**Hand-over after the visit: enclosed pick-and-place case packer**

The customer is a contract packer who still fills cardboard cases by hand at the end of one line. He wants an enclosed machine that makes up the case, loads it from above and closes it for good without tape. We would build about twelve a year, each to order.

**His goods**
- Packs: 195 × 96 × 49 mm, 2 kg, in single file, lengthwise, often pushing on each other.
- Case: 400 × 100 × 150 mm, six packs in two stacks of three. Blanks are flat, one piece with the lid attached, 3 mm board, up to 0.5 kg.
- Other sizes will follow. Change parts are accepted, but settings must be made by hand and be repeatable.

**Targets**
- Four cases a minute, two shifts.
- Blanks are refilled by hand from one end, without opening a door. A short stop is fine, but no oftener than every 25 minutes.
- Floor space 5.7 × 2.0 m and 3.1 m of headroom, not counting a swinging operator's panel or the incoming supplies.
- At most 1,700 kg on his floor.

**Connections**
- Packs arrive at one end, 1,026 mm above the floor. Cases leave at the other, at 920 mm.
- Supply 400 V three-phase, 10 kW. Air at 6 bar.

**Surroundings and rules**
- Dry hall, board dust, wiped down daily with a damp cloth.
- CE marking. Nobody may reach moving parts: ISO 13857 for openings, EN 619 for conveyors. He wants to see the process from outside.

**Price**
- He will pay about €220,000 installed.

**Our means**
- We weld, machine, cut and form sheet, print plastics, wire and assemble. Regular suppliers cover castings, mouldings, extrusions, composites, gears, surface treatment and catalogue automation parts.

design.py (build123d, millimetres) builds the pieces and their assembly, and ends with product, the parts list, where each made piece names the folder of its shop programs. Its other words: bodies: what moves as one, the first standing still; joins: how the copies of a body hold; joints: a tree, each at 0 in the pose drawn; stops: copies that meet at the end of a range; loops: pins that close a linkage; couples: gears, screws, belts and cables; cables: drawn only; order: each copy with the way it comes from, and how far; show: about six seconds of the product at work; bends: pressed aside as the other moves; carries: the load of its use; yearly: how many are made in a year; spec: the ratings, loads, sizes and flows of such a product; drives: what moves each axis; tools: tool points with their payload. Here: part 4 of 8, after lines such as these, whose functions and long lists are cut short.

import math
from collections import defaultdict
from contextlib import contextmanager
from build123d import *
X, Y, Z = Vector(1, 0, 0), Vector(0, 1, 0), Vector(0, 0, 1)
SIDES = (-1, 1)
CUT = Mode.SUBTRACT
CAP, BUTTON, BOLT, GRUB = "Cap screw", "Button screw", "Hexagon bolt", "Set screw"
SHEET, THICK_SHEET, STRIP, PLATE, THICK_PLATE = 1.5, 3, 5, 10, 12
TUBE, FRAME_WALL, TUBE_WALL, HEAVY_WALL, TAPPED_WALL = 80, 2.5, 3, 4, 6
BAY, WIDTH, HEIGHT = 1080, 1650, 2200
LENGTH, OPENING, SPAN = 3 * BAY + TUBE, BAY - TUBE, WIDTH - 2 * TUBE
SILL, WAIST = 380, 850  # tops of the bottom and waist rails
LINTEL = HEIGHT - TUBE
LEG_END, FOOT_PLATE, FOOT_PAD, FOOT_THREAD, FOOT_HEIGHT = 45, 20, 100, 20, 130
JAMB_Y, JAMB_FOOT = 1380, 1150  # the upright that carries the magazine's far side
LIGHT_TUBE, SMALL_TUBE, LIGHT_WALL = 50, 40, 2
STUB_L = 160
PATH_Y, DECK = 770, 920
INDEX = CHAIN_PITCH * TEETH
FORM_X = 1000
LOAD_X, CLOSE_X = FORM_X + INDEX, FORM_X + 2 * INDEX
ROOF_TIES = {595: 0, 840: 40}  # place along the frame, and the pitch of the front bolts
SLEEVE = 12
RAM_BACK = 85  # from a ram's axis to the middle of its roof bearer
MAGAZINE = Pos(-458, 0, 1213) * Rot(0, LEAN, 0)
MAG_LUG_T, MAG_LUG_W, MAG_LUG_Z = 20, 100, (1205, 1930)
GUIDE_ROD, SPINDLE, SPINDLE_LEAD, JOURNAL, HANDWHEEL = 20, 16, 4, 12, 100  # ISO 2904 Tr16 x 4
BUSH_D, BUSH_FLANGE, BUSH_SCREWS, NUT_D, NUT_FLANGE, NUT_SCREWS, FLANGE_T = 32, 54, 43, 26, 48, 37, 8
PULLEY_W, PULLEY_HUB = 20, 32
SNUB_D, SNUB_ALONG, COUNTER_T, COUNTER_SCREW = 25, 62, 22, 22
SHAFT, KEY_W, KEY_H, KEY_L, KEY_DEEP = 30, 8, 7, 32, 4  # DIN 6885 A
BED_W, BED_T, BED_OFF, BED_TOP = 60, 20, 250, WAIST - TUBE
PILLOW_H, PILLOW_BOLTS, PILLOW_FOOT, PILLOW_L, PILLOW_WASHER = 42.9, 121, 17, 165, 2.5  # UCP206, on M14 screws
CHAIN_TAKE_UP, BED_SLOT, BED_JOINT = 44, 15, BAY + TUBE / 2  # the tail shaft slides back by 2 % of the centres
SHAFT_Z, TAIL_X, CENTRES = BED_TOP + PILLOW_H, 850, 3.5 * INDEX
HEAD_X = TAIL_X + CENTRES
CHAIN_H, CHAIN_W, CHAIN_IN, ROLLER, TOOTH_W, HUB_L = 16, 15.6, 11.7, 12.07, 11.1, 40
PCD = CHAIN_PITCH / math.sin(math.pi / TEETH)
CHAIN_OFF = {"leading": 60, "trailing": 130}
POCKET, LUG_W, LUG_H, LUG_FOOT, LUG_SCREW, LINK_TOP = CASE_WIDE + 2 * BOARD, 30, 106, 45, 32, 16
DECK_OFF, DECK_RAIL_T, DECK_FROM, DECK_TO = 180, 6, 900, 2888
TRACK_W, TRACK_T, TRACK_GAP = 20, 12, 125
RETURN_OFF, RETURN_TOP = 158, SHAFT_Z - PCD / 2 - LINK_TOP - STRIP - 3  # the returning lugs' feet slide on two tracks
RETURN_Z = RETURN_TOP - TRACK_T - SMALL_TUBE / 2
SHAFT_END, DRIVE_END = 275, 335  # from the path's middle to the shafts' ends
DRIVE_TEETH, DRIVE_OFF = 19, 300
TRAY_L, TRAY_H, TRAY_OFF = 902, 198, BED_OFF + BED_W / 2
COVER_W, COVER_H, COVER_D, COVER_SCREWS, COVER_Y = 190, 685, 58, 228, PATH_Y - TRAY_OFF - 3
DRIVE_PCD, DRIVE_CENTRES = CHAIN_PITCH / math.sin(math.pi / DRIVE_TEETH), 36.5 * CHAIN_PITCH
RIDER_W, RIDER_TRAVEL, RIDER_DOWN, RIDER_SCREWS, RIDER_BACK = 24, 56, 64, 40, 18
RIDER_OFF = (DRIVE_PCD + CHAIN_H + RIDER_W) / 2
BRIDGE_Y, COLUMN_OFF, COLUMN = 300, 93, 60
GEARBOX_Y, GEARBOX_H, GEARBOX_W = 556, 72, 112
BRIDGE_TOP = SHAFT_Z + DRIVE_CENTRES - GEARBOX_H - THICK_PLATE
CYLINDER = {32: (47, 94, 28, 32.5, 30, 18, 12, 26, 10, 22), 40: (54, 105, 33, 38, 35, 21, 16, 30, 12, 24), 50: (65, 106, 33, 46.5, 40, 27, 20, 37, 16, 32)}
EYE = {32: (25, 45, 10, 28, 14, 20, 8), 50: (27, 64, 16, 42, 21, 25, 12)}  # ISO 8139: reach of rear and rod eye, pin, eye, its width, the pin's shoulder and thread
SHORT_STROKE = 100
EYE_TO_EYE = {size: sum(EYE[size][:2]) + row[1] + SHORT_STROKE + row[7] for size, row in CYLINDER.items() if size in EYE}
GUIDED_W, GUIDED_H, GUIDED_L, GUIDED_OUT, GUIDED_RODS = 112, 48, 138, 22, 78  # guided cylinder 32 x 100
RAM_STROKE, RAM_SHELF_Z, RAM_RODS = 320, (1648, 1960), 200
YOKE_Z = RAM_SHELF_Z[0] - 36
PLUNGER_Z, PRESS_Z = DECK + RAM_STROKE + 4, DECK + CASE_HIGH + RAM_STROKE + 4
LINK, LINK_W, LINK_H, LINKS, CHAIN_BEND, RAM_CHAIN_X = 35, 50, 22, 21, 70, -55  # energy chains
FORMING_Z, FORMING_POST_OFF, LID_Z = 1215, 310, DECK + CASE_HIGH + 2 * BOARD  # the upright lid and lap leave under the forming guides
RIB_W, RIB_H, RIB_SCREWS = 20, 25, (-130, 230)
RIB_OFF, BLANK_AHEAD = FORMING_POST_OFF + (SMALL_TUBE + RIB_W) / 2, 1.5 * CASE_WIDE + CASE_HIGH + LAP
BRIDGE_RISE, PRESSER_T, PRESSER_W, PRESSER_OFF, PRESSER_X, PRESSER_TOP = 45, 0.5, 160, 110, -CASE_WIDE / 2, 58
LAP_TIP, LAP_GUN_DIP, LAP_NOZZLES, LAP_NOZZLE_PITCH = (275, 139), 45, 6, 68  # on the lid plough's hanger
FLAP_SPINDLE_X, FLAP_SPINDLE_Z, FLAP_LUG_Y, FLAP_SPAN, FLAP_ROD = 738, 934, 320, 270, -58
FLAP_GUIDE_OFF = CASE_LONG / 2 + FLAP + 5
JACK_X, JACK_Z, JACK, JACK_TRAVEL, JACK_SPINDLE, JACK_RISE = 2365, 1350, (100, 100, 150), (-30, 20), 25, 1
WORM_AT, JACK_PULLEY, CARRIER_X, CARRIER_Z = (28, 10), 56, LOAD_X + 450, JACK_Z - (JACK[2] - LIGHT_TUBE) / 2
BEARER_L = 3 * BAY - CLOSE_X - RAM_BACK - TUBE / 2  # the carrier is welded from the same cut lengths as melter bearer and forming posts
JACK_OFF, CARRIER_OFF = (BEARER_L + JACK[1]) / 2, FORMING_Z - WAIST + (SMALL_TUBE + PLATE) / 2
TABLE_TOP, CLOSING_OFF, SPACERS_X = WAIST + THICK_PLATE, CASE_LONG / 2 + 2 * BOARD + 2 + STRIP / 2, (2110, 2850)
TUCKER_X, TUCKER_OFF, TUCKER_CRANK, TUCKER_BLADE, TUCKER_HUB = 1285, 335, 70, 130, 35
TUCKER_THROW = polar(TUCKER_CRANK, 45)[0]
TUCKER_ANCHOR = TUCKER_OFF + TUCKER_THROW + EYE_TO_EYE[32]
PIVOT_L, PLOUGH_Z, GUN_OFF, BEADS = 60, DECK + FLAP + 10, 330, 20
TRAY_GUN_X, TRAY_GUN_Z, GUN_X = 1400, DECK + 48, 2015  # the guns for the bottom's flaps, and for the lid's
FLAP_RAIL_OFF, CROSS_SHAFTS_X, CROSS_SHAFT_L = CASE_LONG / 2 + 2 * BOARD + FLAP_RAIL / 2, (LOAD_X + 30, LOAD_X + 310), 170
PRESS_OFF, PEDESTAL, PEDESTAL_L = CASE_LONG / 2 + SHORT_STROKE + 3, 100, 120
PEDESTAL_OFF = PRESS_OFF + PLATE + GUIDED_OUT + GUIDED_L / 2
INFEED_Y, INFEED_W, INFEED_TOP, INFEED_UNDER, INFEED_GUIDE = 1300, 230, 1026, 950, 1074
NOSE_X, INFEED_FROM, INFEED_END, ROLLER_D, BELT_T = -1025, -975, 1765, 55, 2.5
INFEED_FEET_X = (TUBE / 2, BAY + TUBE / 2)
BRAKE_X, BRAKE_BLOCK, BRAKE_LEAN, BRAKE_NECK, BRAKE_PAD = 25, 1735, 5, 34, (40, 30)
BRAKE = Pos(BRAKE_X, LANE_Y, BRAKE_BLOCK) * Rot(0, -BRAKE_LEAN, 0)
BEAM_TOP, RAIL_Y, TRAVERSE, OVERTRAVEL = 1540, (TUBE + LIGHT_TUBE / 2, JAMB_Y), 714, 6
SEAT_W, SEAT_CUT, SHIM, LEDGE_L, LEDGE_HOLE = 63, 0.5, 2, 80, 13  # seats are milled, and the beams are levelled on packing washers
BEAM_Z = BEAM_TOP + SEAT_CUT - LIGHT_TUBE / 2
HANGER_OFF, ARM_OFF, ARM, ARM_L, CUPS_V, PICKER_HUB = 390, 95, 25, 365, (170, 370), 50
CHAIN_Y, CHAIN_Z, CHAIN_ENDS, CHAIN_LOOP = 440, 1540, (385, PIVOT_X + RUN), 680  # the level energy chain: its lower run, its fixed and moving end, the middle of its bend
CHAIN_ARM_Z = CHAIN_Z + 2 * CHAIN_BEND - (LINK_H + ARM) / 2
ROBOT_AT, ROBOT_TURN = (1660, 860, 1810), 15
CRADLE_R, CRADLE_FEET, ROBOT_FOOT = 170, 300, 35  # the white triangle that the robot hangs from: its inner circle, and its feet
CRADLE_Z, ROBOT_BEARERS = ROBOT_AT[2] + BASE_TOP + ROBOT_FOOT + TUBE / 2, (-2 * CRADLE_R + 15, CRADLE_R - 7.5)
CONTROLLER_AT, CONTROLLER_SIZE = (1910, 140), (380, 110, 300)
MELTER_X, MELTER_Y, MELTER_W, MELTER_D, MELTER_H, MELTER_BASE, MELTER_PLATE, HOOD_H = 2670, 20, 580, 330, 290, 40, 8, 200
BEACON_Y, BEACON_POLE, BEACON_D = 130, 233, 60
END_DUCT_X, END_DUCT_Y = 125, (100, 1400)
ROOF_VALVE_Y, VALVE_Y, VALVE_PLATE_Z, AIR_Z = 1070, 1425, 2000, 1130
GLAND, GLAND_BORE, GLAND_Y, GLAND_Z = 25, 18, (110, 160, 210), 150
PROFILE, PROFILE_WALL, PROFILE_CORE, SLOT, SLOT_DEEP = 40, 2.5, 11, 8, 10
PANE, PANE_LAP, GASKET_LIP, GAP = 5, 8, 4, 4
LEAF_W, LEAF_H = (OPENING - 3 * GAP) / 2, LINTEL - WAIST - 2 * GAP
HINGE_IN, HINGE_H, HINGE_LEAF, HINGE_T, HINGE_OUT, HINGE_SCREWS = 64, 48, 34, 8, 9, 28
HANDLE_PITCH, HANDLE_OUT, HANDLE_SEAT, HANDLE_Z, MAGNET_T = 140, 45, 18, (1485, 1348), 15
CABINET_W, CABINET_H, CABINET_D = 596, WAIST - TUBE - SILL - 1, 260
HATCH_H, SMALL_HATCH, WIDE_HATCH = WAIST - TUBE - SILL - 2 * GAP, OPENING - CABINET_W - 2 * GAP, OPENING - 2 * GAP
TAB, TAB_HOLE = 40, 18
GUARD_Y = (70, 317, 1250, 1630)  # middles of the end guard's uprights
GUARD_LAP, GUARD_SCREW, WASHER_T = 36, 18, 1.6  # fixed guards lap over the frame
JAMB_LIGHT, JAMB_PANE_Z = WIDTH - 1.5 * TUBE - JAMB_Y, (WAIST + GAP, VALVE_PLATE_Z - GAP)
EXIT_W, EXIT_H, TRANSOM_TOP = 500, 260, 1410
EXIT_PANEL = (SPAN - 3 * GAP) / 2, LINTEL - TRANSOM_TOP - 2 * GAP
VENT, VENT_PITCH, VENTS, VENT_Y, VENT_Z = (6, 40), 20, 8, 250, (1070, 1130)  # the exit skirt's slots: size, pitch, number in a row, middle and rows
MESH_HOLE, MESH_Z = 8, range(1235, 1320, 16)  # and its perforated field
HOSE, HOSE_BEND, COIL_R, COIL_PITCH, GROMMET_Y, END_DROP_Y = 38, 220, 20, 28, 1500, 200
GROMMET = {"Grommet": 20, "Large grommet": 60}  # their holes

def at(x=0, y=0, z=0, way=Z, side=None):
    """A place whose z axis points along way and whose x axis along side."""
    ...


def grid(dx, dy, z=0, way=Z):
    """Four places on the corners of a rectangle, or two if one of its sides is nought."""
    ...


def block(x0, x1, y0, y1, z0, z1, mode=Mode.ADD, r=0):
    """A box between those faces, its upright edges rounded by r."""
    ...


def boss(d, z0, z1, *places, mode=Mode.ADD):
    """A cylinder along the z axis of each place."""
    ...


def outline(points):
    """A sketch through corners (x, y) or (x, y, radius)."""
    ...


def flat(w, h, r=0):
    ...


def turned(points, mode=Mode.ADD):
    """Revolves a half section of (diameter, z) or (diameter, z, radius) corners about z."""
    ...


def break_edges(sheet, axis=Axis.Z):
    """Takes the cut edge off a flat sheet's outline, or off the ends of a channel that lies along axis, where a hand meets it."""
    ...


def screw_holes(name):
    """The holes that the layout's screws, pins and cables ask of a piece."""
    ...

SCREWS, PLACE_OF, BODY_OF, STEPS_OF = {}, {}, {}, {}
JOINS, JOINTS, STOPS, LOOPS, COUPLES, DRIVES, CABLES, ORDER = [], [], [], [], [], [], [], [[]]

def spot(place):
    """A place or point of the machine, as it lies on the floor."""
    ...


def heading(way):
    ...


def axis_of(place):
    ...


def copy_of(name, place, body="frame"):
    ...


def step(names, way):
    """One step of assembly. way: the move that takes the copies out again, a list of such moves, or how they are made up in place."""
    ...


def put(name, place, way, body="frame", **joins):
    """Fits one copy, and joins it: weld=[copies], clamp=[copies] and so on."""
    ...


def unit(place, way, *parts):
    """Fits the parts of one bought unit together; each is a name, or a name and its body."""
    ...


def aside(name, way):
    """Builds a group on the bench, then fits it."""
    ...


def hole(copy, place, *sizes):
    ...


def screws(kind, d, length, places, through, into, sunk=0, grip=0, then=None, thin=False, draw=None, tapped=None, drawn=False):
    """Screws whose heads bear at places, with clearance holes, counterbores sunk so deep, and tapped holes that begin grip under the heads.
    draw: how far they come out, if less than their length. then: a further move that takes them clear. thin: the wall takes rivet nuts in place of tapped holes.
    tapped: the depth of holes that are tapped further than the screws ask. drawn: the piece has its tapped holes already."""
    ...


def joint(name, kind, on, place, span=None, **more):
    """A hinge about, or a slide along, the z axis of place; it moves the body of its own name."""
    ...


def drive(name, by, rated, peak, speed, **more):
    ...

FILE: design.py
def make_junction_box():
    with BuildPart() as piece:
        block(0, 265, 0, 135, 0, 115, r=5)
        block(45, 200, 50, 105, 111, 115, CUT)
        screw_holes("Junction box")
    return piece.part


def make_valve_bank():
    with BuildPart() as piece:
        boss(18, 0, 62, *Pos(92.5, 85) * grid(161, 0))
        block(0, 185, 0, 108, 62, 75)
        block(0, 185, 0, 108, 105, 115)
        for k in range(8):
            block(2 + 23 * k, 22 + 23 * k, 6, 102, 75, 105)
        screw_holes("Valve bank")
    return piece.part


def make_roof_valve_plate():
    with BuildPart() as piece:
        extrude(outline([(-30, 0), (10, 0), (10, 380, 5), (-250, 380, 5), (-250, 180, 5), (-30, 120, 20)]), PLATE)
        screw_holes("Roof valve plate")
    return piece.part


def make_ram_valve():
    with BuildPart() as piece:
        block(-18, 18, -60, 25, 0, 30, r=2)
        block(-12, 12, 25, 65, 2, 28)
        screw_holes("Ram valve")
    return piece.part


def make_air_service_unit():
    with BuildPart() as piece:
        block(-80, 80, -30, 30, 0, 62, r=4)
        boss(48, -140, 70, at(z=32, way=Y))
        boss(40, 62, 78)
        boss(30, 30, 55, at(-55, 0, 32, Y), at(55, 0, 32, Y))
        block(35, 80, -80, -30, 10, 54, r=4)  # the pack brake's regulator with its knob and gauge
        boss(30, 80, 115, at(57, 0, 32, -Y))
        boss(40, 54, 70, Pos(57, -55))
        screw_holes("Air service unit")
    return piece.part


# ---------------------------------------------------------------- Doors, hatches and guards

def door_profile(*slots):
    """Closed 40 x 40 section with a screw core on four webs, and a glazing slot toward each of the angles in slots."""
    half, inner, core, web = PROFILE / 2, PROFILE / 2 - PROFILE_WALL, PROFILE_CORE / 2, 2
    cheek, rim, voids = SLOT / 2 + PROFILE_WALL, [], []
    for angle in (0, 90, 180, 270):
        turn = lambda points: [tuple(Vector(*p).rotate(Axis.Z, angle))[:2] for p in points]
        slot = [(half, -SLOT / 2), (half - SLOT_DEEP, -SLOT / 2), (half - SLOT_DEEP, SLOT / 2), (half, SLOT / 2)] * (angle in slots)
        rim += turn([(half, 1 - half), *slot, (half, half - 1)])
        if slot:
            voids += [turn([(inner, s * cheek), (inner, s * (inner - web)), (cheek + web, s * cheek)]) for s in SIDES]
        else:
            voids.append(turn([(core, web - core), (inner, web - inner), (inner, inner - web), (core, core - web)]))
    return Face(outline(rim).outer_wire(), [outline(void).outer_wire() for void in voids])


def infill(w, h, t):
    """A pane or sheet for a light w by h."""
    extrude(flat(w + 2 * PANE_LAP, h + 2 * PANE_LAP), t)


def gasket(w, h, t):
    """The rubber channel round an infill, as the glazing slot squeezes it."""
    extrude(flat(w + 2 * SLOT_DEEP, h + 2 * SLOT_DEEP), SLOT / 2, both=True)
    extrude(flat(w - 2 * GASKET_LIP, h - 2 * GASKET_LIP), SLOT / 2, both=True, mode=CUT)
    extrude(flat(w + 2 * PANE_LAP, h + 2 * PANE_LAP), t / 2, both=True, mode=CUT)


def make_hinge_stile():
    with BuildPart() as piece:
        extrude(door_profile(0), LEAF_H)
        screw_holes("Hinge stile")
    return piece.part


def make_left_handle_stile():
    with BuildPart() as piece:
        extrude(door_profile(0), LEAF_H)
        screw_holes("Left handle stile")
    return piece.part


def make_right_handle_stile():
    with BuildPart() as piece:
        extrude(door_profile(0), LEAF_H)
        screw_holes("Right handle stile")
    return piece.part


def make_door_rail():
    with BuildPart() as piece:
        extrude(door_profile(0), LEAF_W - 2 * PROFILE)
        screw_holes("Door rail")
    return piece.part


def make_door_pane():
    with BuildPart() as piece:
        infill(LEAF_W - 2 * PROFILE, LEAF_H - 2 * PROFILE, PANE)
    return piece.part


def make_door_gasket():
    with BuildPart() as piece:
        gasket(LEAF_W - 2 * PROFILE, LEAF_H - 2 * PROFILE, PANE)
    return piece.part


def make_hinge_frame_leaf():
    with BuildPart() as piece:
        block(-HINGE_LEAF, -9, HINGE_OUT - HINGE_T, HINGE_OUT, -HINGE_H / 2, HINGE_H / 2, r=2)
        for z0, z1 in ((-HINGE_H / 2, -10.2), (10.2, HINGE_H / 2)):
            block(-12, 0, HINGE_OUT - HINGE_T, 7, z0, z1)
            boss(16, z0, z1)
        boss(6, -HINGE_H / 2, HINGE_H / 2)
        screw_holes("Hinge frame leaf")
    return piece.part


def make_hinge_door_leaf():
    with BuildPart() as piece:
        block(9, HINGE_LEAF, HINGE_OUT - HINGE_T, HINGE_OUT, -HINGE_H / 2, HINGE_H / 2, r=2)
        block(0, 12, HINGE_OUT - HINGE_T, 7, -10, 10)
        boss(16, -10, 10)
        boss(6.1, -10, 10, mode=CUT)
        screw_holes("Hinge door leaf")
    return piece.part


def make_bow_handle():
    with BuildPart() as piece:
        end = HANDLE_PITCH / 2 + 13
        extrude(Plane.XZ * outline([(-end, 0), (-end, 24, 10), (22 - end, HANDLE_OUT, 20), (end - 22, HANDLE_OUT, 20), (end, 24, 10), (end, 0), (end - 24, 0), (end - 26, 30, 12), (26 - end, 30, 12), (24 - end, 0)]), 11, both=True)
        screw_holes("Bow handle")
    return piece.part


def make_door_switch():
    with BuildPart() as piece:
        block(-25, 25, 0, 25, -38, 0, r=3)
        screw_holes("Door switch")
    return piece.part


def make_door_magnet():
    with BuildPart() as piece:
        block(-22, 22, -12, 12, 0, MAGNET_T, r=3)
        screw_holes("Door magnet")
    return piece.part


def make_hatch_stile():
    with BuildPart() as piece:
        extrude(door_profile(0), HATCH_H)
        screw_holes("Hatch stile")
    return piece.part


def make_small_hatch_rail():
    with BuildPart() as piece:
        extrude(door_profile(0), SMALL_HATCH - 2 * PROFILE)
        screw_holes("Small hatch rail")
    return piece.part


def make_wide_hatch_rail():
    with BuildPart() as piece:
        extrude(door_profile(0), WIDE_HATCH - 2 * PROFILE)
        screw_holes("Wide hatch rail")
    return piece.part


def make_small_hatch_sheet():
    with BuildPart() as piece:
        infill(SMALL_HATCH - 2 * PROFILE, HATCH_H - 2 * PROFILE, SHEET)
    return piece.part


def make_wide_hatch_sheet():
    with BuildPart() as piece:
        infill(WIDE_HATCH - 2 * PROFILE, HATCH_H - 2 * PROFILE, SHEET)
    return piece.part


def make_small_hatch_gasket():
    with BuildPart() as piece:
        gasket(SMALL_HATCH - 2 * PROFILE, HATCH_H - 2 * PROFILE, SHEET)
    return piece.part


def make_wide_hatch_gasket():
    with BuildPart() as piece:
        gasket(WIDE_HATCH - 2 * PROFILE, HATCH_H - 2 * PROFILE, SHEET)
    return piece.part


def make_hatch_tab():
    with BuildPart() as piece:
        extrude(flat(TAB, STRIP), TAB)
        screw_holes("Hatch tab")
    return piece.part


def make_fixed_stile():
    with BuildPart() as piece:
        extrude(door_profile(0), LEAF_H)
        screw_holes("Fixed stile")
    return piece.part


def make_pane_washer():
    with BuildPart() as piece:
        turned([(6.4, 0), (18, 0), (18, WASHER_T), (6.4, WASHER_T)])
    return piece.part


def make_rear_sheet():
    with BuildPart() as piece:
        extrude(flat(OPENING + 2 * GUARD_LAP, WAIST - TUBE - SILL + 2 * GUARD_LAP, 5), SHEET)
        break_edges(piece.part)
        screw_holes("Rear sheet")
    return piece.part


def make_exit_pane():
    with BuildPart() as piece:
        extrude(flat(*EXIT_PANEL, 5), PANE)
        screw_holes("Exit pane")
    return piece.part


def make_exit_skirt():
    with BuildPart() as piece:
        half, path = SPAN / 2 + GUARD_LAP, PATH_Y - WIDTH / 2
        block(-half, half, 1, TRANSOM_TOP - TUBE + GUARD_LAP - WAIST, 0, SHEET, r=5)
        block(path - EXIT_W / 2, path + EXIT_W / 2, -EXIT_H, EXIT_H, 0, SHEET, CUT, r=20)
        with BuildSketch():
            with Locations(*[(VENT_Y - WIDTH / 2, z - WAIST) for z in VENT_Z]), GridLocations(VENT_PITCH, 0, VENTS, 1):
                Rectangle(*VENT)
            with Locations(*[(VENT_Y - WIDTH / 2 + (-1) ** k * VENT_PITCH / 4, z - WAIST) for k, z in enumerate(MESH_Z)]), GridLocations(VENT_PITCH, 0, VENTS, 1):
                Circle(MESH_HOLE / 2)
        extrude(amount=SHEET, mode=CUT)
        break_edges(piece.part)
        screw_holes("Exit skirt")
    return piece.part


def make_exit_sheet():
    with BuildPart() as piece:
        extrude(flat(SPAN + 2 * GUARD_LAP, WAIST - TUBE - SILL + 2 * GUARD_LAP, 5), SHEET)
        break_edges(piece.part)
        screw_holes("Exit sheet")
    return piece.part


def make_jamb_pane():  # closes the gap beside the infeed too
    with BuildPart() as piece:
        x, y = JAMB_LIGHT / 2 + GUARD_LAP - GAP, (JAMB_PANE_Z[1] - JAMB_PANE_Z[0]) / 2
        low, high = (sum(JAMB_PANE_Z) / 2 - z + s * (TUBE / 2 + GAP) for s, z in zip(SIDES, MAG_LUG_Z))
        inner = GAP - JAMB_LIGHT / 2
        extrude(outline([(-x, high, 5), (inner, high, 5), (inner, -y, 5), (x, -y, 5), (x, y, 5), (inner, y, 5), (inner, low, 5), (-x, low, 5)]), PANE)
        screw_holes("Jamb pane")
    return piece.part


# ---------------------------------------------------------------- Layout: what several stations share

def on_magazine(u, y, v, way=Z, side=None):
    return MAGAZINE * at(u, y, v, way, side)


def beside(s, x, z, t):
    """The place of a plate t thick whose y runs outward from the path, on side s."""
    return at(x, PATH_Y, z + t * (s < 0), Z * s)


def flanged(name, place, plate):
    """A ball bush or spindle nut, screwed to a plate by its flange."""
    copy = put(name, place, axis_of(place) * 50, BODY_OF[plate])
    screws(CAP, 5, 16, place * grid(0, BUSH_SCREWS if name == "Ball bush" else NUT_SCREWS, FLANGE_T), [copy], plate, tapped=FLANGE_T + THICK_PLATE)
    return copy


def plain_bush(place, plate, t=THICK_PLATE):
    hole(plate, place, SPINDLE + 2, t, "ream")
    return put("Plain bush", place, axis_of(place) * 15, BODY_OF[plate], press=[plate])


def guide(name, place, span, plates):
    """Slides a guide rod in through the second plate and screws it to the first, on whose outer face place lies."""
    hole(plates[1], place * at(z=span), GUIDE_ROD, THICK_PLATE, "ream")
    rod = put(name, place * at(z=PLATE), axis_of(place) * (span + 20))
    screws(BOLT, 8, 25, [place * at(way=-Z)], [plates[0]], rod, grip=PLATE)


def handwheel(name, place, body, onto):
    """Fits a position counter, and then a handwheel or crank, to the journal that ends a spindle behind place. onto: what the counter is screwed to."""
    counter = put("Position counter", place * at(z=-1.2, way=-Z), axis_of(place) * -60, BODY_OF[onto])
    screws(CAP, 4, 16, [PLACE_OF[counter] * Pos(-COUNTER_SCREW, 0, COUNTER_T - 13)], [counter], onto, sunk=13, grip=COUNTER_T - 11.8, tapped=PLATE)
    place = place * Pos(0, 0, -COUNTER_T)
    hub = put(name, place * at(z=-1.2, way=-Z), axis_of(place) * -40, body)
    screws(GRUB, 6, 8, [place * at(-(JOURNAL - 0.02) / 2 - 8, 0, -9, -X)], [], hub, grip=-1)


def format_axis(name, parts, place, span, plates, nut, travel):
    """A self-locking spindle with its bushes, collar, counter and handwheel, and the slide that it sets. place lies on the first plate's outer face."""
    body, way = name + " wheel", axis_of(place)
    for seat, plate in zip((at(way=-Z), at(z=span)), plates):
        plain_bush(place * seat, plate)
    screw = put(parts[0], place, way * -(span + 40), body)
    put("Clamp collar", place * at(z=span + 1.2), way * 15, body, clamp=[screw])
    handwheel(parts[1], place, body, plates[0])
    joint(body, "hinge", "frame", place, [-360 * mm / SPINDLE_LEAD for mm in travel[::-1]], holds_by=[screw, nut])
    joint(name, "slide", "frame", place, travel)
    COUPLES.append({"follows": name, "drive": body, "ratio": -SPINDLE_LEAD / 360, "between": [nut, screw], "unit": True})


def pivot_screw(place, into, size=32):
    d = EYE[size][6]
    hole(into, place, d, 2 * d, "tap")
    return put("Shoulder screw" if size == 32 else "Picker pin", place, axis_of(place) * 50, BODY_OF[into])


def washers(name, places, body="frame", then=None):
    out = axis_of(places[0]) * 10
    step([copy_of(name, place, body) for place in places], [out, then] if then else out)


def cross_pin(hub, z, shaft):
    mouth = PLACE_OF[hub] * at(-PULLEY_HUB / 2, 0, z, -X)
    for copy in (hub, shaft):
        hole(copy, mouth, 5, PULLEY_HUB)
    put("Spring pin", mouth, axis_of(mouth) * 40, BODY_OF[hub], press=[hub, shaft])


def proximity_switch(place, onto):
    """place: on the face that carries it, level with its sensing face, y toward the target."""
    switch = put("Proximity switch", place, axis_of(place) * 20)
    screws(CAP, 4, 16, place * Pos(0, -44) * grid(0, 20, 11), [switch], onto, sunk=19, grip=11)
    return switch


def grommet(copy, place, name="Grommet", wall=STRIP):
    hole(copy, place, GROMMET[name], wall, "drill" if name == "Grommet" else "flat")
    put(name, place, [axis_of(place) * 15] + [Y * -90] * (name != "Grommet"), BODY_OF[copy], press=[copy])  # a lip snaps in behind the wall


def photo_eye(place, onto):
    eye = put("Photo-eye", place, axis_of(place) * 20)
    screws(CAP, 4, 16, place * grid(22, 0, 12), [eye], onto)
    return eye


def fixed_guard(name, place, w, t, heights, posts):
    """A pane or sheet screwed to the two posts beside an opening w wide."""
    guard = put(name, place, axis_of(place) * 100)
    for s, into, row in zip(SIDES, posts, heights):
        seats, washer = [place * Pos(s * (w / 2 + GUARD_SCREW), z, t) for z in row], WASHER_T * (t == PANE)
        if washer:
            washers("Pane washer", seats)
        screws(BUTTON, 6, 25, [seat * Pos(0, 0, washer) for seat in seats], [guard], into, grip=t + washer, thin=True)
    return guard


# ---------------------------------------------------------------- Layout: frame, TIG welded

POST_NAMES = [("Corner post", "Rear corner post"), ("Beam post", "Rear post"), ("Door post", "Rear door post"), ("Exit post", "Rear exit post")]
RAIL_NAMES = {
    (0, SILL): ["Long rail"] * 3, (0, WAIST): ["Long rail"] * 3, (0, HEIGHT): ["Front tie rail", "Door head rail", "Door head rail"],
    (1, SILL): ["Long rail"] * 3, (1, WAIST): ["Long rail"] * 3, (1, HEIGHT): ["Rear tie rail", "Door head rail", "Door head rail"],
}
POST_Y = (TUBE / 2, WIDTH - TUBE / 2)
post, foot_plate, post_cap, rail, cross = {}, {}, {}, {}, {}
for i, names in enumerate(POST_NAMES):
    x = i * BAY + TUBE / 2
    for rear, y in enumerate(POST_Y):
        for top in (SILL, WAIST, HEIGHT) * (i > 0):
            name = RAIL_NAMES[rear, top][i - 1]
            s = -1 if rear and name == "Door head rail" else 1  # at the rear it lies end for end
            rail[i - 1, rear, top] = put(name, at(x - (BAY + s * OPENING) / 2, y, top - TUBE / 2, X * s, Y * s), X * 100, weld=[post[i - 1, rear]])
        post[i, rear] = put(names[rear], at(x, y, LEG_END + FOOT_PLATE), X * 100, weld=[rail[i - 1, rear, top] for top in (SILL, WAIST, HEIGHT) if i])
        foot_plate[i, rear] = put("Foot plate", at(x, y, LEG_END), -Z * 30, weld=[post[i, rear]])
        post_cap[i, rear] = put("Post cap" if i or rear else "Pendant cap", at(x, y, HEIGHT - THICK_SHEET), Z * 30, weld=[post[i, rear]])
    for top in (SILL, WAIST, HEIGHT)[:2 + (i in (0, 3))]:
        cross[i, top] = put("Head cross member" if (i, top) == (0, HEIGHT) else "Cross member", at(x, TUBE, top - TUBE / 2, Y), X * 100, weld=[post[i, 0], post[i, 1]])
roof_bearer = {x: put("Cross member", at(x + RAM_BACK, TUBE, HEIGHT - TUBE / 2, Y), Z * 100, weld=[rail[bay, rear, HEIGHT] for rear in (0, 1)]) for bay, x in ((0, FORM_X), (2, CLOSE_X))}
jamb = put("Jamb", at(TUBE / 2, JAMB_Y, JAMB_FOOT), -X * 100, weld=[cross[0, HEIGHT]])
put("Jamb tie", at(TUBE / 2, JAMB_Y + TUBE / 2, JAMB_FOOT + TUBE / 2, Y), -X * 100, weld=[jamb, post[0, 1]])
for plate in foot_plate.values():
    put("Foot nut", PLACE_OF[plate] * Pos(0, 0, -10), -Z * 30)
    put("Levelling foot", PLACE_OF[plate] * Pos(0, 0, -LEG_END), -Z * FOOT_HEIGHT)


# ---------------------------------------------------------------- Layout: bed, beams and brackets, welded into the frame

bed, tail_bed, deck_rail, jack_block, track_bearer, table, tucker_anchor, pedestal, plough_post, gun_post, forming_rib, spacers, exit_foot = ({} for _ in range(13))
for s in SIDES:
    bed[s] = put("Bed beam", at(BED_JOINT, PATH_Y + s * BED_OFF, BED_TOP - BED_T / 2, X), -Z * 50, weld=[cross[i, WAIST] for i in (1, 2, 3)])
    tail_bed[s] = put("Tail beam", at(TUBE / 4, PATH_Y + s * BED_OFF, BED_TOP - BED_T / 2, X), -Z * 50, weld=[cross[0, WAIST], cross[1, WAIST], bed[s]])
    jack_block[s] = put("Tapped block", at(TAIL_X + 95, PATH_Y + s * BED_OFF, BED_TOP), Z * 50, weld=[tail_bed[s]])
    for role, off in CHAIN_OFF.items():
        track_bearer[role, s] = put("Track bearer", at(TAIL_X + TRACK_GAP, PATH_Y + s * off, WAIST + SMALL_TUBE / 2, X), Z * 50, weld=[cross[i, WAIST] for i in (1, 2)])
    deck_rail[s] = put("Deck rail", at(DECK_FROM, PATH_Y + s * DECK_OFF, (WAIST + DECK) / 2, X), Z * 50, weld=[cross[i, WAIST] for i in (1, 2)])
    exit_foot[s] = put("Mounting lug", at(LENGTH - TUBE / 2, PATH_Y + s * (CLOSING_OFF + (STRIP + MAG_LUG_T) / 2), WAIST + MAG_LUG_W, -Z, Y * -s), Z * 50, weld=[cross[3, WAIST]])
    drops = [put("Frame stub", at(i * BAY + TUBE / 2, PATH_Y + s * (RETURN_OFF + (TRACK_W + LIGHT_TUBE) / 2), BED_TOP, -Z), -Z * 50, weld=[cross[i, WAIST]]) for i in (1, 2)]
    track_bearer["return", s] = put("Track bearer", at(TAIL_X + TRACK_GAP, PATH_Y + s * RETURN_OFF, RETURN_Z, X), -Z * 50, weld=drops)
    table[s] = put("Station table", beside(s, 0, WAIST, THICK_PLATE), [Z * 60, -X * 500], weld=[cross[2, WAIST], deck_rail[s]])
    spacers[s] = [put("Rail spacer", at(x, PATH_Y + s * (DECK_OFF + DECK_RAIL_T / 2), DECK - 25, Y * s), Y * s * 30, weld=[deck_rail[s]]) for x in SPACERS_X]
    tucker_table = put("Tucker table", beside(s, 0, WAIST, THICK_PLATE), [Z * 100, X * 150], weld=[cross[1, WAIST], deck_rail[s]])
    tucker_anchor[s] = put("Rail spacer", at(TUCKER_X - TUCKER_THROW, PATH_Y + s * TUCKER_ANCHOR, TABLE_TOP), Z * 50, weld=[tucker_table])
    for x in CROSS_SHAFTS_X:
        put("Cross shaft", at(x, PATH_Y + s * (DECK_OFF + DECK_RAIL_T / 2), DECK - 25, Y * s), Y * s * 30, weld=[deck_rail[s]])
    pedestal[s] = put("Press pedestal", at(CLOSE_X - PEDESTAL_L / 2, PATH_Y + s * PEDESTAL_OFF, TABLE_TOP + PEDESTAL / 2, X), Z * 50, weld=[table[s]])
    plough_post[s] = put("Plough post", at(TRAY_GUN_X - BED_T / 2, PATH_Y + s * GUN_OFF, TABLE_TOP), Z * 50, weld=[tucker_table])
    riser = put("Frame stub", at(GUN_X - BED_T, PATH_Y + s * GUN_OFF, TABLE_TOP + LIGHT_TUBE / 2, X), Z * 50, weld=[table[s]])
    gun_post[s] = put("Plough post", at(GUN_X - BED_T / 2, PATH_Y + s * GUN_OFF, TABLE_TOP + LIGHT_TUBE), Z * 50, weld=[riser])
    forming_post = put("Forming post", at(BAY + TUBE / 2, PATH_Y + s * FORMING_POST_OFF, WAIST), Z * 50, weld=[cross[1, WAIST]])
    forming_rib[s] = put("Forming rib", at(FORM_X - 175, PATH_Y + s * RIB_OFF, FORMING_Z - RIB_H / 2, X), Z * 50, weld=[forming_post])
flap_base = put("Flap guide base", at(FLAP_SPINDLE_X, FLAP_LUG_Y, BED_TOP), [Z * 50, -X * 200], weld=[tail_bed[-1]])
flap_lugs = [put(name, at(FLAP_SPINDLE_X, FLAP_LUG_Y + y, FLAP_SPINDLE_Z, -Y), [Z * 50, -X * 200], weld=[flap_base]) for name, y in (("Near flap lug", PLATE), ("Far flap lug", FLAP_SPAN))]

bridge_bearer = put("Long rail", at(2 * BAY + TUBE, BRIDGE_Y, WAIST - TUBE / 2, X), -Z * 100, weld=[cross[2, WAIST], cross[3, WAIST]])
columns = [put("Bridge column", at(HEAD_X + s * COLUMN_OFF, BRIDGE_Y, WAIST), Z * 50, weld=[bridge_bearer]) for s in SIDES]
motor_shelf = put("Motor shelf", at(HEAD_X, GEARBOX_Y, BRIDGE_TOP), Z * 50, weld=columns)
jack_bearers = bridge_bearer, put("Frame stub", at(2 * BAY + TUBE, PATH_Y + JACK_OFF, WAIST - LIGHT_TUBE / 2, X), X * 50, weld=[cross[2, WAIST]])
jack_feet = [put("Foot plate", at(JACK_X, PATH_Y + s * JACK_OFF, WAIST), Z * 50, weld=[bearer]) for s, bearer in zip(SIDES, jack_bearers)]
rider_plate = put("Rider plate", at(HEAD_X, PATH_Y - DRIVE_OFF + RIDER_BACK + PLATE, BRIDGE_TOP, -Y), -Z * 50, weld=[motor_shelf])
cover_blocks = [put("Sheet tab", at(HEAD_X + s * COVER_SCREWS / 2, COVER_Y + PLATE / 2, z, Z, -Y), -Y * 50, weld=[onto]) for s in SIDES for z, onto in ((BED_TOP, bed[-1]), (BRIDGE_TOP - 30, motor_shelf))]

infeed_feet = [put("Infeed foot", at(x, INFEED_Y - INFEED_W / 2, (WAIST + INFEED_UNDER) / 2, Y), [Z * 50, -X * 300], weld=[cross[i, WAIST]]) for i, x in enumerate(INFEED_FEET_X)]
torque_tabs = [put("Sheet tab", at(INFEED_END + s * 30, WIDTH - TUBE + PLATE / 2, WAIST, Z, -Y), Z * 50, weld=[rail[1, 1, WAIST]]) for s in SIDES]
controller_tabs = [put("Guard tab", at(CONTROLLER_AT[0] + s * 150, TUBE, SILL - STRIP / 2, Y), Y * 50, weld=[rail[1, 0, SILL]]) for s in SIDES]
robot_bearers = [put("Cross member", at(ROBOT_AT[0] + x, TUBE, HEIGHT - TUBE / 2, Y), Z * 100, weld=[rail[1, rear, HEIGHT] for rear in (0, 1)]) for x in ROBOT_BEARERS]
with aside("robot cradle", -Z * 50):
    robot_beams, robot_feet = [], []
    for turn, bearer in zip((0, 120, 240), (1, 0, 1)):
        side = Pos(*ROBOT_AT[:2], CRADLE_Z) * Rot(0, 0, turn)
        robot_beams.append(put("Robot beam", side * at(CRADLE_R, way=Y), Plane(side).x_dir * 50, weld=list(robot_beams)))
        robot_feet += [put("Robot foot", side * Pos(CRADLE_R, s * CRADLE_FEET / 2, -TUBE / 2 - ROBOT_FOOT), -Z * 30, weld=robot_beams[-1:]) for s in SIDES]
        put("Robot foot", side * Rot(0, 0, 60) * Pos(-ROBOT_BEARERS[0], 0, TUBE / 2), Z * 30, weld=[robot_beams[-1], robot_bearers[bearer]])
brake_block = put("Brake block", at(BRAKE_X, JAMB_Y - TUBE / 2, BRAKE_BLOCK + LIGHT_TUBE / 2, -Y), -Y * 50, weld=[jamb])
brake_hanger = put("Brake hanger", BRAKE, -Z * 50, weld=[brake_block])
brake_flange = put("Brake flange", BRAKE * Pos(0, 0, -BRAKE_NECK - PLATE), -Z * 50, weld=[brake_hanger])
chain_post = put("Chain arm", at(TUBE / 2, CHAIN_Y, LINTEL, -Z), -Z * 50, weld=[cross[0, HEIGHT]])
put("Chain arm", at((TUBE + ARM) / 2, CHAIN_Y, CHAIN_ARM_Z, X), X * 50, weld=[chain_post])


LEDGE_TOP = BEAM_Z - LIGHT_TUBE / 2 - SHIM
outrigger = put("Frame stub", at(BAY + TUBE / 2, WIDTH - TUBE - STUB_L, LEDGE_TOP + LIGHT_TUBE / 2, Y), [Z * 60, -X * 200], weld=[post[1, 1]])
ledges = [[put("Beam ledge", at(x, y, LEDGE_TOP - THICK_PLATE / 2, way, Z.cross(way)), -Z * 50, weld=[onto]) for x, y, way, onto in pair] for pair in (
    [(TUBE / 2, TUBE, Y, post[0, 0]), (BAY + TUBE / 4, TUBE, Y, post[1, 0])], [(TUBE, RAIL_Y[1], X, jamb), (BAY + TUBE / 2, RAIL_Y[1] - LIGHT_TUBE / 2, Y, outrigger)])]
shelves = {}
for x, bearer in roof_bearer.items():
    with aside(f"ram column {len(shelves) + 1}", -Z * 50):
        column = put("Ram column", at(x + RAM_BACK, PATH_Y, RAM_SHELF_Z[0] - 20), -Z * 50, weld=[bearer])
        shelves[x] = [put(name, at(x, PATH_Y, z), -X * 50, weld=[column]) for name, z in zip(("Lower ram shelf", "Upper ram shelf"), RAM_SHELF_Z)]
roof_plate = put("Roof valve plate", at(FORM_X + RAM_BACK, ROOF_VALVE_Y, HEIGHT, -Y), Z * 50, weld=[roof_bearer[FORM_X]])
melter_bearer = put("Melter bearer", at(CLOSE_X + RAM_BACK + TUBE / 2, MELTER_Y + MELTER_D - LIGHT_TUBE / 2, HEIGHT - LIGHT_TUBE / 2, X), Z * 100, weld=[roof_bearer[CLOSE_X], cross[3, HEIGHT]])
melter_plate = put("Melter plate", at(MELTER_X, MELTER_Y, HEIGHT), Z * 50, weld=[melter_bearer, rail[2, 0, HEIGHT]])
valve_plate = put("Valve plate", at(-STRIP, VALVE_Y, VALVE_PLATE_Z, X), -X * 50, weld=[cross[0, HEIGHT], post[0, 1]])
transom = put("Cross member", at(LENGTH - TUBE / 2, TUBE, TRANSOM_TOP - TUBE / 2, Y), X * 100, weld=[post[3, 0], post[3, 1]])
DOOR_Z = (WAIST + LINTEL) / 2
FIXED_LEAVES = [(at(bay * BAY + TUBE + OPENING / 2 + s * (LEAF_W + GAP) / 2, WIDTH - PROFILE / 2, DOOR_Z, Z, -X), bay) for bay in (0, 2) for s in SIDES]
leaf_tabs = [{(x, s): put("Guard tab", place * at(x * (LEAF_W - PROFILE) / 2, (PROFILE + STRIP) / 2, s * (LEAF_H / 2 + GAP), Z * -s, X * s), -Y * 50, weld=[rail[bay, 1, top]]) for x in SIDES for s, top in zip(SIDES, (WAIST, HEIGHT))}
             for place, bay in FIXED_LEAVES]
EXIT_PANES = [at(LENGTH - PANE, (WIDTH + s * (EXIT_PANEL[0] + GAP)) / 2, (TRANSOM_TOP + LINTEL) / 2, X, Y * s) for s in SIDES]
pane_tabs = []
for k, place in enumerate(EXIT_PANES):
    feet = [(at(x, s * (EXIT_PANEL[1] / 2 + GAP), -PLATE / 2, Y * -s, Z), onto) for x in (-330, 0, 330) for s, onto in zip(SIDES, (transom, cross[3, HEIGHT])[::SIDES[k]])]
    feet.append((at(EXIT_PANEL[0] / 2 + GAP, 0, -PLATE / 2, -X, Z), post[3, k]))
    pane_tabs.append([put("Sheet tab", place * foot, X * 50, weld=[onto]) for foot, onto in feet])
duct_brackets = [put("Duct bracket", at(TUBE, y, HEIGHT - THICK_PLATE / 2, X), Z * 50, weld=[cross[0, HEIGHT]]) for y in (END_DUCT_Y[0] + 200, END_DUCT_Y[1] - 200)]

cabinet_tabs = {bay: [put("Guard tab", at(x + s * (CABINET_W / 2 - 100), TUBE, SILL - STRIP / 2, Y), Y * 50, weld=[rail[bay, 0, SILL]]) for s in SIDES] for bay, x in ((0, TUBE + CABINET_W / 2), (2, 3 * BAY - CABINET_W / 2))}
HATCHES = [(BAY - GAP - SMALL_HATCH / 2, SMALL_HATCH, "Small"), (LENGTH / 2, WIDE_HATCH, "Wide"), (2 * BAY + TUBE + GAP + SMALL_HATCH / 2, SMALL_HATCH, "Small")]
hatch_tab = {(k, s): put("Hatch tab", at(x, PROFILE + STRIP / 2, z, Z * -s, X * s), Y * 100, weld=[rail[k, 0, top]]) for k, (x, *_) in enumerate(HATCHES) for s, z, top in ((-1, SILL, SILL), (1, WAIST - TUBE, WAIST))}
guard_tab = {(s, top): put("Guard tab", at(-TAB / 2, y - s * (PROFILE + STRIP) / 2, top - 20), -X * 50, weld=[cross[0, top] if s < 0 else post[0, 1]]) for s, y in zip(SIDES, GUARD_Y[::3]) for top in (SILL, WAIST)}
through_bolts = {"Near picker beam": [(at(BAY + TUBE / 2, 0, BEAM_Z, -Y), post[1, 0])]}
for x, pitch in ROOF_TIES.items():
    through_bolts[x] = [(seat, rail[0, 0, HEIGHT]) for seat in at(x, 0, HEIGHT - TUBE / 2, -Y) * grid(0, pitch)] + [(at(x, WIDTH, HEIGHT - TUBE / 4, Y), rail[0, 1, HEIGHT])]
for seat, member in sum(through_bolts.values(), []):
    hole(member, seat, SLEEVE + 0.1, TUBE)
    put("Bolt sleeve", seat * at(way=-Z), axis_of(seat) * 100, weld=[member])
grommet(post[0, 0], at(TUBE / 2, TUBE, SILL + CABINET_H / 2 + GLAND_Z, Y))
grommet(cross[0, HEIGHT], at(TUBE / 2, GROMMET_Y, LINTEL, -Z))
grommet(cross[0, HEIGHT], at(TUBE / 2, BEACON_Y, HEIGHT))
grommet(valve_plate, at(0, GROMMET_Y, LINTEL - 40, X))


# ---------------------------------------------------------------- Layout: lug conveyor

def keyed_hub(name, place, body):
    """Slides a sprocket with its set screw over its key."""
    middle = (HUB_L - TOOTH_W) / 2
    put("Key", place * at(SHAFT / 2 - KEY_DEEP, 0, middle, X, Z), Plane(place).x_dir * 20, body)
    hub = put(name, place, Y * math.copysign(330, place.position.Y - PATH_Y), body)
    screws(GRUB, 6, 8, [place * at(SHAFT / 2 - KEY_DEEP + KEY_H + 8, 0, middle + 5, X)], [], hub, grip=-10)
    return hub


def lock_insert(insert, d, z):
    """Runs the grub screw of a bearing's inner ring down on its shaft."""
    screws(GRUB, 6, 8, [PLACE_OF[insert] * at(0, d / 2 + 8, z, Y)], [], insert)


def chain_tracks(role):
    half = CENTRES / 2 - TRACK_GAP
    for bearer in (track_bearer[role, s] for s in SIDES):
        for end, start in zip(SIDES, (0, half)):
            track = put("Chain track", PLACE_OF[bearer] * Pos(0, (SMALL_TUBE + TRACK_T) / 2, start), X * end * 2 * half if role == "return" else Z * 20)
            screws(CAP, 4, 16, [PLACE_OF[track] * at(0, 0, z, Y) for z in (60, half - 60)], [track], bearer, sunk=TRACK_T / 2, grip=TRACK_T / 2, thin=True)


for role in CHAIN_OFF:
    chain_tracks(role)
lug_switch = proximity_switch(at(FORM_X - POCKET / 2 - LUG_SCREW, PATH_Y - DECK_OFF + DECK_RAIL_T / 2, DECK - 1, Y, -X), deck_rail[-1])  # sees a trailing lug's foot at each dwell
wheel = {}

for body, name, x, start in (("tail shaft", "Tail shaft", TAIL_X, SHAFT_END), ("conveyor", "Head shaft", HEAD_X, DRIVE_END)):
    with aside(body, Z * 215):
        shaft = put(name, at(x, PATH_Y - start, SHAFT_Z, Y, Z), Z * 50, body)
        for s in SIDES:
            leading, trailing = (at(x, PATH_Y + s * off, SHAFT_Z, Y * -s, Z) for off in CHAIN_OFF.values())
            wheel[body, "leading", s] = put("Phasing sprocket", leading, Y * s * 330, body, clamp=[shaft])
            screws(GRUB, 6, 8, [leading * at(SHAFT / 2 + 8, 0, HUB_L / 2, X)], [], wheel[body, "leading", s], grip=-13)
            wheel[body, "trailing", s] = keyed_hub("Lug sprocket", trailing, body)
            housing, insert = unit(at(x, PATH_Y + s * BED_OFF, SHAFT_Z, Y * s, X * -s), Y * s * 150, "Pillow block", ("Pillow block insert", body))
            lock_insert(insert, SHAFT, 18.8)
        if body == "conveyor":
            driven_wheel = keyed_hub("Drive sprocket", at(x, PATH_Y - DRIVE_OFF, SHAFT_Z, -Y, Z), body)
    for s in SIDES:
        feet = at(x, PATH_Y + s * BED_OFF, BED_TOP + PILLOW_FOOT) * grid(PILLOW_BOLTS, 0)
        heads = [foot * Pos(0, 0, PILLOW_WASHER) for foot in feet]
        washers("Bearing washer", feet, then=Z * 150)
        if body == "conveyor":
            screws(CAP, 14, 55, heads, [], bed[s], draw=57, then=Y * s * -45)
        else:
            bar = put("Nut bar", at(x - PILLOW_BOLTS / 2 - 15, PATH_Y + s * BED_OFF, BED_TOP - BED_T - 7.5, X), -Z * 30)
            screws(CAP, 14, 55, heads, [], bar, grip=PILLOW_WASHER + PILLOW_FOOT + BED_T)
for s in SIDES:
    screws(BOLT, 8, 100, [at(TAIL_X + PILLOW_L / 2 + 100, PATH_Y + s * BED_OFF, BED_TOP + 12, X)], [], jack_block[s], draw=30, then=Z * 100)  # tensions the chains
joint("conveyor", "hinge", "frame", at(HEAD_X, PATH_Y, SHAFT_Z, Y))
joint("tail shaft", "hinge", "frame", at(TAIL_X, PATH_Y, SHAFT_Z, Y))
chain_runs = defaultdict(list)
for role, off in CHAIN_OFF.items():
    chains = [put("Lug chain", at(TAIL_X, PATH_Y + s * off, SHAFT_Z, -Y), "threaded") for s in SIDES]  # each is closed by a connecting link
    ahead = 1 if role == "leading" else -1
    for run, turn in (("upper", 0), ("lower", 180)):
        body = f"{run} {role} lugs"
        first = at(TAIL_X + CENTRES / 2, PATH_Y, SHAFT_Z) * Rot(0, turn, 0) * Pos(FORM_X - TAIL_X - CENTRES / 2 + ahead * (POCKET / 2 + LUG_SCREW), 0, PCD / 2)
        links = [put("Chain run", first * Pos(0, s * off), "threaded", body) for s in SIDES]
        chain_runs[run].insert(0, (role, ahead, first, links))
        joint(body, "slide", "frame", first * at(0, off, 0, X), (-INDEX / 2, INDEX / 2))  # the lugs go right round with their endless chains
        COUPLES.append({"follows": body, "drive": "conveyor", "ratio": INDEX / 360, "between": [links[1], wheel["conveyor", role, 1]]})
    COUPLES.extend({"follows": "tail shaft", "drive": "conveyor", "between": [wheel["tail shaft", role, s], wheel["conveyor", role, s]], "belt": chain} for s, chain in zip(SIDES, chains))
for pairs in chain_runs.values():
    for k in range(4):
        for role, ahead, first, links in pairs:
            way = [axis_of(first) * 8] + [Plane(first).x_dir * ahead * -50] * (k == 3)
            lugs = put(role.capitalize() + " lugs", first * at(k * INDEX - ahead * LUG_SCREW, 0, LINK_TOP, Z, X * ahead), way, BODY_OF[links[0]])
            for s, link in zip(SIDES, links):
                screws(CAP, 6, 12, [first * Pos(k * INDEX, s * CHAIN_OFF[role], LINK_TOP + STRIP)], [lugs], link, grip=STRIP, then=Y * s * 35 * ahead)

chain_tracks("return")

output = at(HEAD_X, PATH_Y - DRIVE_END, SHAFT_Z + DRIVE_CENTRES, Y, X)
main_motor = [copy_of("Main gearmotor", at(HEAD_X, GEARBOX_Y, SHAFT_Z + DRIVE_CENTRES)), copy_of("Main gearmotor shaft", output, "main drive")]
step(main_motor, Z * 100)
screws(BOLT, 8, 25, at(HEAD_X, GEARBOX_Y, BRIDGE_TOP, -Z) * grid(100, 85), [motor_shelf], main_motor[0], grip=THICK_PLATE)
driving_wheel = keyed_hub("Drive sprocket", at(HEAD_X, PATH_Y - DRIVE_OFF, SHAFT_Z + DRIVE_CENTRES, -Y), "main drive")
drive_chain = put("Drive chain", at(HEAD_X, PATH_Y - DRIVE_OFF, SHAFT_Z, -Y, Z), "threaded")  # closed by a connecting link
for s in SIDES:  # each strand has a rigid rider, since the drive brakes as hard as it pulls
    seat = PLACE_OF[rider_plate] * Pos(s * RIDER_OFF, -RIDER_DOWN)
    rider = put("Chain rider", seat * at(z=PLATE, side=X * s), -Y * 60)
    screws(BOLT, 8, 25, seat * grid(0, RIDER_SCREWS, 0, -Z), [], rider, grip=PLATE)
joint("main drive", "hinge", "frame", output)
COUPLES.append({"follows": "main drive", "drive": "conveyor", "between": [driving_wheel, driven_wheel], "belt": drive_chain})
drive("conveyor", main_motor, 115, 170, 390, brake=True)  # torques up to 50 Hz, speed at 70 Hz
for k in (0, -1, 1):
    end = k or 1
    place = at(TAIL_X + CENTRES / 2 + k * (TRAY_L + 2), PATH_Y, BED_TOP - 2, Z, X * end)
    tray = put("End tray" if k else "Middle tray", place, X * end * 2000)
    for s in SIDES:
        for seat in place * at(0, end * s * (TRAY_OFF + SHEET), 2 - BED_T / 2, Y * end * s) * grid(TRAY_L - 140, 0):
            screws(BUTTON, 6, 10, [seat], [tray], (bed if seat.position.X > BED_JOINT else tail_bed)[s])
chain_guard = put("Chain guard", at(HEAD_X, COVER_Y, BRIDGE_TOP - 2 - COVER_H / 2, -Y), [Y * -COVER_D, X * -300])
for stub in cover_blocks:
    screws(BUTTON, 6, 10, [PLACE_OF[stub] * at(PLATE / 2 + SHEET, 0, TAB_HOLE, X)], [chain_guard], stub)


# ---------------------------------------------------------------- Layout: forming plunger and top press

def ram(body, x, which, tool_z, backed=False):
    lower, upper = shelves[x]
    for shelf in shelves[x]:
        for place in PLACE_OF[shelf] * grid(0, RAM_RODS, THICK_PLATE):
            flanged("Ball bush", place, shelf)
    seat = at(x, PATH_Y, RAM_SHELF_Z[0] + THICK_PLATE, -Z, -X)
    cylinder = unit(seat, Z * 700, "Ram cylinder", ("Ram piston rod", body))
    screws(BUTTON, 6, 25, seat * grid(CYLINDER[40][3], CYLINDER[40][3], THICK_PLATE), [lower], cylinder[0], grip=THICK_PLATE, then=-X * 200)
    top = at(x, PATH_Y, YOKE_Z + THICK_PLATE)
    put("Rod nut", top, -Z * 40, body)
    with aside(body, [-Z * 40, X * 100, Z * 40, X * 250] if backed else [-Z * 40, -X * 300]):
        yoke = put("Ram yoke", at(x, PATH_Y, YOKE_Z), Z * 30, body)
        stem = put("Press stem" if backed else "Forming post", at(x, PATH_Y, tool_z + THICK_SHEET + BRIDGE_RISE * backed), -Z * 30, body, weld=[yoke])
        backs = [put("Press back", at(x + s * (SMALL_TUBE - STRIP) / 2 - STRIP / 2, PATH_Y, tool_z + THICK_SHEET, X), -Z * 30, body, weld=[stem]) for s in SIDES * backed]
        tool = put(which + " tool", at(x, PATH_Y, tool_z), -Z * 80, body, weld=backs or [stem])
        for s in SIDES * backed:
            leaf = put("Lap presser", at(x, PATH_Y + s * PRESSER_OFF, tool_z), -X * 30, body)
            screws(BUTTON, 4, 12, [PLACE_OF[leaf] * at(PRESSER_X - PRESSER_T, y, PRESSER_TOP - 11, -X) for y in (-55, 0, 55)], [leaf], tool, grip=PRESSER_T, thin=True)
    for place in top * grid(0, RAM_RODS):
        screws(BOLT, 8, 25, [place * at(z=-THICK_PLATE, way=-Z)], [yoke], put("Guide rod", place, Z * 700, body), grip=THICK_PLATE)
    chain = put("Energy chain", top * Pos(RAM_CHAIN_X, 0), -X * 60, body)
    screws(CAP, 6, 20, top * Pos(RAM_CHAIN_X, 0) * grid(0, 24, -THICK_PLATE, -Z), [yoke], chain, grip=THICK_PLATE, then=-X * 200)
    joint(body, "slide", "frame", seat, (0, RAM_STROKE))
    drive(body, cylinder, 630, 750, 400)


def glue_gun(name, place, pattern, onto):
    gun = put(name, place, axis_of(place) * 40, BODY_OF[onto])
    screws(CAP, 5, 30, place * pattern, [gun], onto, sunk=25)
    return gun


jacks = []
for s, foot, body in zip(SIDES, jack_feet, ("lid carrier wheel", "far jack")):
    middle = at(JACK_X, PATH_Y + s * JACK_OFF, JACK_Z)
    jacks.append([copy_of("Jack housing", middle, "lid carrier"), copy_of("Jack worm", middle * at(JACK[0] / 2, *WORM_AT, -X), body), copy_of("Jack spindle", PLACE_OF[foot])])
    step(jacks[-1], Z * 50)
with aside("lid carrier", [X * 100, Z * 200]):
    beam = put("Melter bearer", at(JACK_X + LIGHT_TUBE / 2, PATH_Y - BEARER_L / 2, CARRIER_Z, Y), Z * 30, "lid carrier")
    straps = [put("Guard tab", at(JACK_X + LIGHT_TUBE / 2, PATH_Y + s * (BEARER_L / 2 - 46), CARRIER_Z, Y * s, out.cross(Y * s)) * Pos(0, (LIGHT_TUBE + STRIP) / 2), out * 30, "lid carrier", weld=[beam])
              for out in (X, -Z) for s in SIDES]
    arm = put("Forming post", at(JACK_X, PATH_Y - CARRIER_OFF, CARRIER_Z, -X), -X * 30, "lid carrier", weld=[beam])
    stub = put("Forming post", at(CARRIER_X, PATH_Y - PLATE / 2, CARRIER_Z, -Y), Y * 30, "lid carrier", weld=[arm])
    hanger = put("Lid plough hanger", at(LOAD_X, PATH_Y + PLATE / 2, LID_Z + THICK_SHEET, -Y), Y * 30, "lid carrier", weld=[stub])
    put("Lid plough", at(LOAD_X, PATH_Y, LID_Z), -Z * 30, "lid carrier", weld=[hanger])
    seat = PLACE_OF[hanger] * Pos(*LAP_TIP, PLATE / 2) * Rot(0, 0, -LAP_GUN_DIP) * at(-58, 25, 0, -Y, Z)
    pad = put("Lap gun pad", seat * at(-75, -5, -PLATE / 2, X), axis_of(seat) * 30, "lid carrier", weld=[hanger])
    guns = {0: glue_gun("Lap gun", seat, Pos(0, -5) * grid(120, 0, 20), pad)}  # dots the upright lap as the loaded case moves off
for strap, (housing, *_) in zip(straps, jacks * 2):
    screws(CAP, 6, 20, [PLACE_OF[strap] * at(0, STRIP / 2, 1.5 * TAB, Y)], [strap], housing, grip=STRIP)
ram("plunger", FORM_X, "Plunger", PLUNGER_Z)
ram("top press", CLOSE_X, "Press", PRESS_Z, backed=True)
jack_belt = put("Jack belt", PLACE_OF[jacks[0][1]] * Pos(0, 0, JACK[0] + 4), "threaded", "lid carrier")  # its ends are joined round the pulleys
handwheel("Handwheel", PLACE_OF[jacks[0][1]], "lid carrier wheel", jacks[0][0])  # at 1 mm a turn, its counter reads four times the travel
joint("lid carrier", "slide", "frame", PLACE_OF[jacks[0][0]], JACK_TRAVEL)
joint("lid carrier wheel", "hinge", "lid carrier", PLACE_OF[jacks[0][1]], [360 * mm / JACK_RISE for mm in JACK_TRAVEL], holds_by=jacks[0][1::-1])
joint("far jack", "hinge", "lid carrier", PLACE_OF[jacks[1][1]])
COUPLES += [{"follows": "lid carrier", "drive": "lid carrier wheel", "ratio": JACK_RISE / 360, "between": jacks[0][:2], "unit": True},
            {"follows": "far jack", "drive": "lid carrier wheel", "between": [jacks[1][1], jacks[0][1]], "belt": jack_belt}]
for s, which in zip(SIDES, ("Near", "Far")):
    with aside(which.lower() + " forming guide", [Z * 10, Y * s * 200]):
        plate = put(which + " forming guide", at(FORM_X, PATH_Y, FORMING_Z), Z * 50)
        put("Blank fence", beside(s, FORM_X, FORMING_Z + STRIP, PLATE), Z * 30, weld=[plate])
    screws(BOLT, 8, 25, [at(FORM_X + x, PATH_Y + s * RIB_OFF, FORMING_Z + STRIP) for x in RIB_SCREWS], [], forming_rib[s], grip=STRIP)

with aside("flap guide", Z * 100):
    face = at(FLAP_SPINDLE_X, PATH_Y - FLAP_GUIDE_OFF - PLATE, FLAP_SPINDLE_Z, -Y)
    slider = put("Flap slider", face, Z * 30, "flap guide")
    flanged("Ball bush", face * at(FLAP_ROD, way=-Z), slider)
    flap_nut = flanged("Spindle nut", face * at(z=THICK_PLATE), slider)
    bar = put("Flap guide", face * at(FLAP_ROD - 30, 55, -PLATE / 2, X, Z), Y * 30, "flap guide")
    screws(CAP, 6, 20, face * at(FLAP_ROD / 2, 55, THICK_PLATE) * grid(70, 0), [slider], bar)
guide("Flap rod", at(FLAP_SPINDLE_X + FLAP_ROD, FLAP_LUG_Y, FLAP_SPINDLE_Z, Y), FLAP_SPAN, flap_lugs)
format_axis("flap guide", ("Flap spindle", "Handwheel"), at(FLAP_SPINDLE_X, FLAP_LUG_Y, FLAP_SPINDLE_Z, Y, -Z), FLAP_SPAN, flap_lugs, flap_nut, (0, 80))


# ---------------------------------------------------------------- Layout: tuckers, guns and side presses

def swing_cylinder(body, on, which, size, eye, anchor, crank):
    """A cylinder pinned between an anchor and the crank of body. eye: the middle of its rod's eye, z along the rod, x toward the pins' heads."""
    place = eye * Pos(0, 0, -CYLINDER[size][7] - EYE[size][1])
    tail = eye * Pos(0, 0, -EYE_TO_EYE[size])
    parts = unit(place, Plane(eye).x_dir * 60, (which + " cylinder", body + " barrel"), (which + " piston rod", body + " rod"))
    for pin, into in ((tail, anchor), (eye, crank)):
        pivot_screw(pin * at(-EYE[size][5] / 2, 0, 0, X), into, size)
    joint(body + " barrel", "hinge", on, tail * at(way=X), (-8, 8))
    joint(body + " rod", "slide", body + " barrel", place, (0, SHORT_STROKE))
    LOOPS.append({"between": [body + " rod", body], "at": spot(eye), "axis": heading(Plane(eye).x_dir)})
    return parts


def guided_cylinder(body, place, way, onto, plate):
    """A guided cylinder screwed down by its -y face, with a plate on its slide."""
    parts = unit(place, way, "Guided cylinder", ("Guided cylinder slide", body))
    screws(CAP, 6, 40, place * at(0, GUIDED_H / 2 - 15, -GUIDED_L / 2 - 10, Y) * grid(40, 36), [parts[0]], onto, sunk=15)
    tool = put(plate, place * at(z=GUIDED_OUT), axis_of(place) * 30, body)
    screws(CAP, 5, 16, place * grid(76, 28, GUIDED_OUT + PLATE - 5), [tool], parts[1], sunk=5, grip=PLATE - 5, then=Z * 220)
    joint(body, "slide", "frame", place, (0, SHORT_STROKE))
    drive(body, parts, 360, 480, 300)
    return tool


closing_rail, ploughs, tray_guns = {}, {}, {}
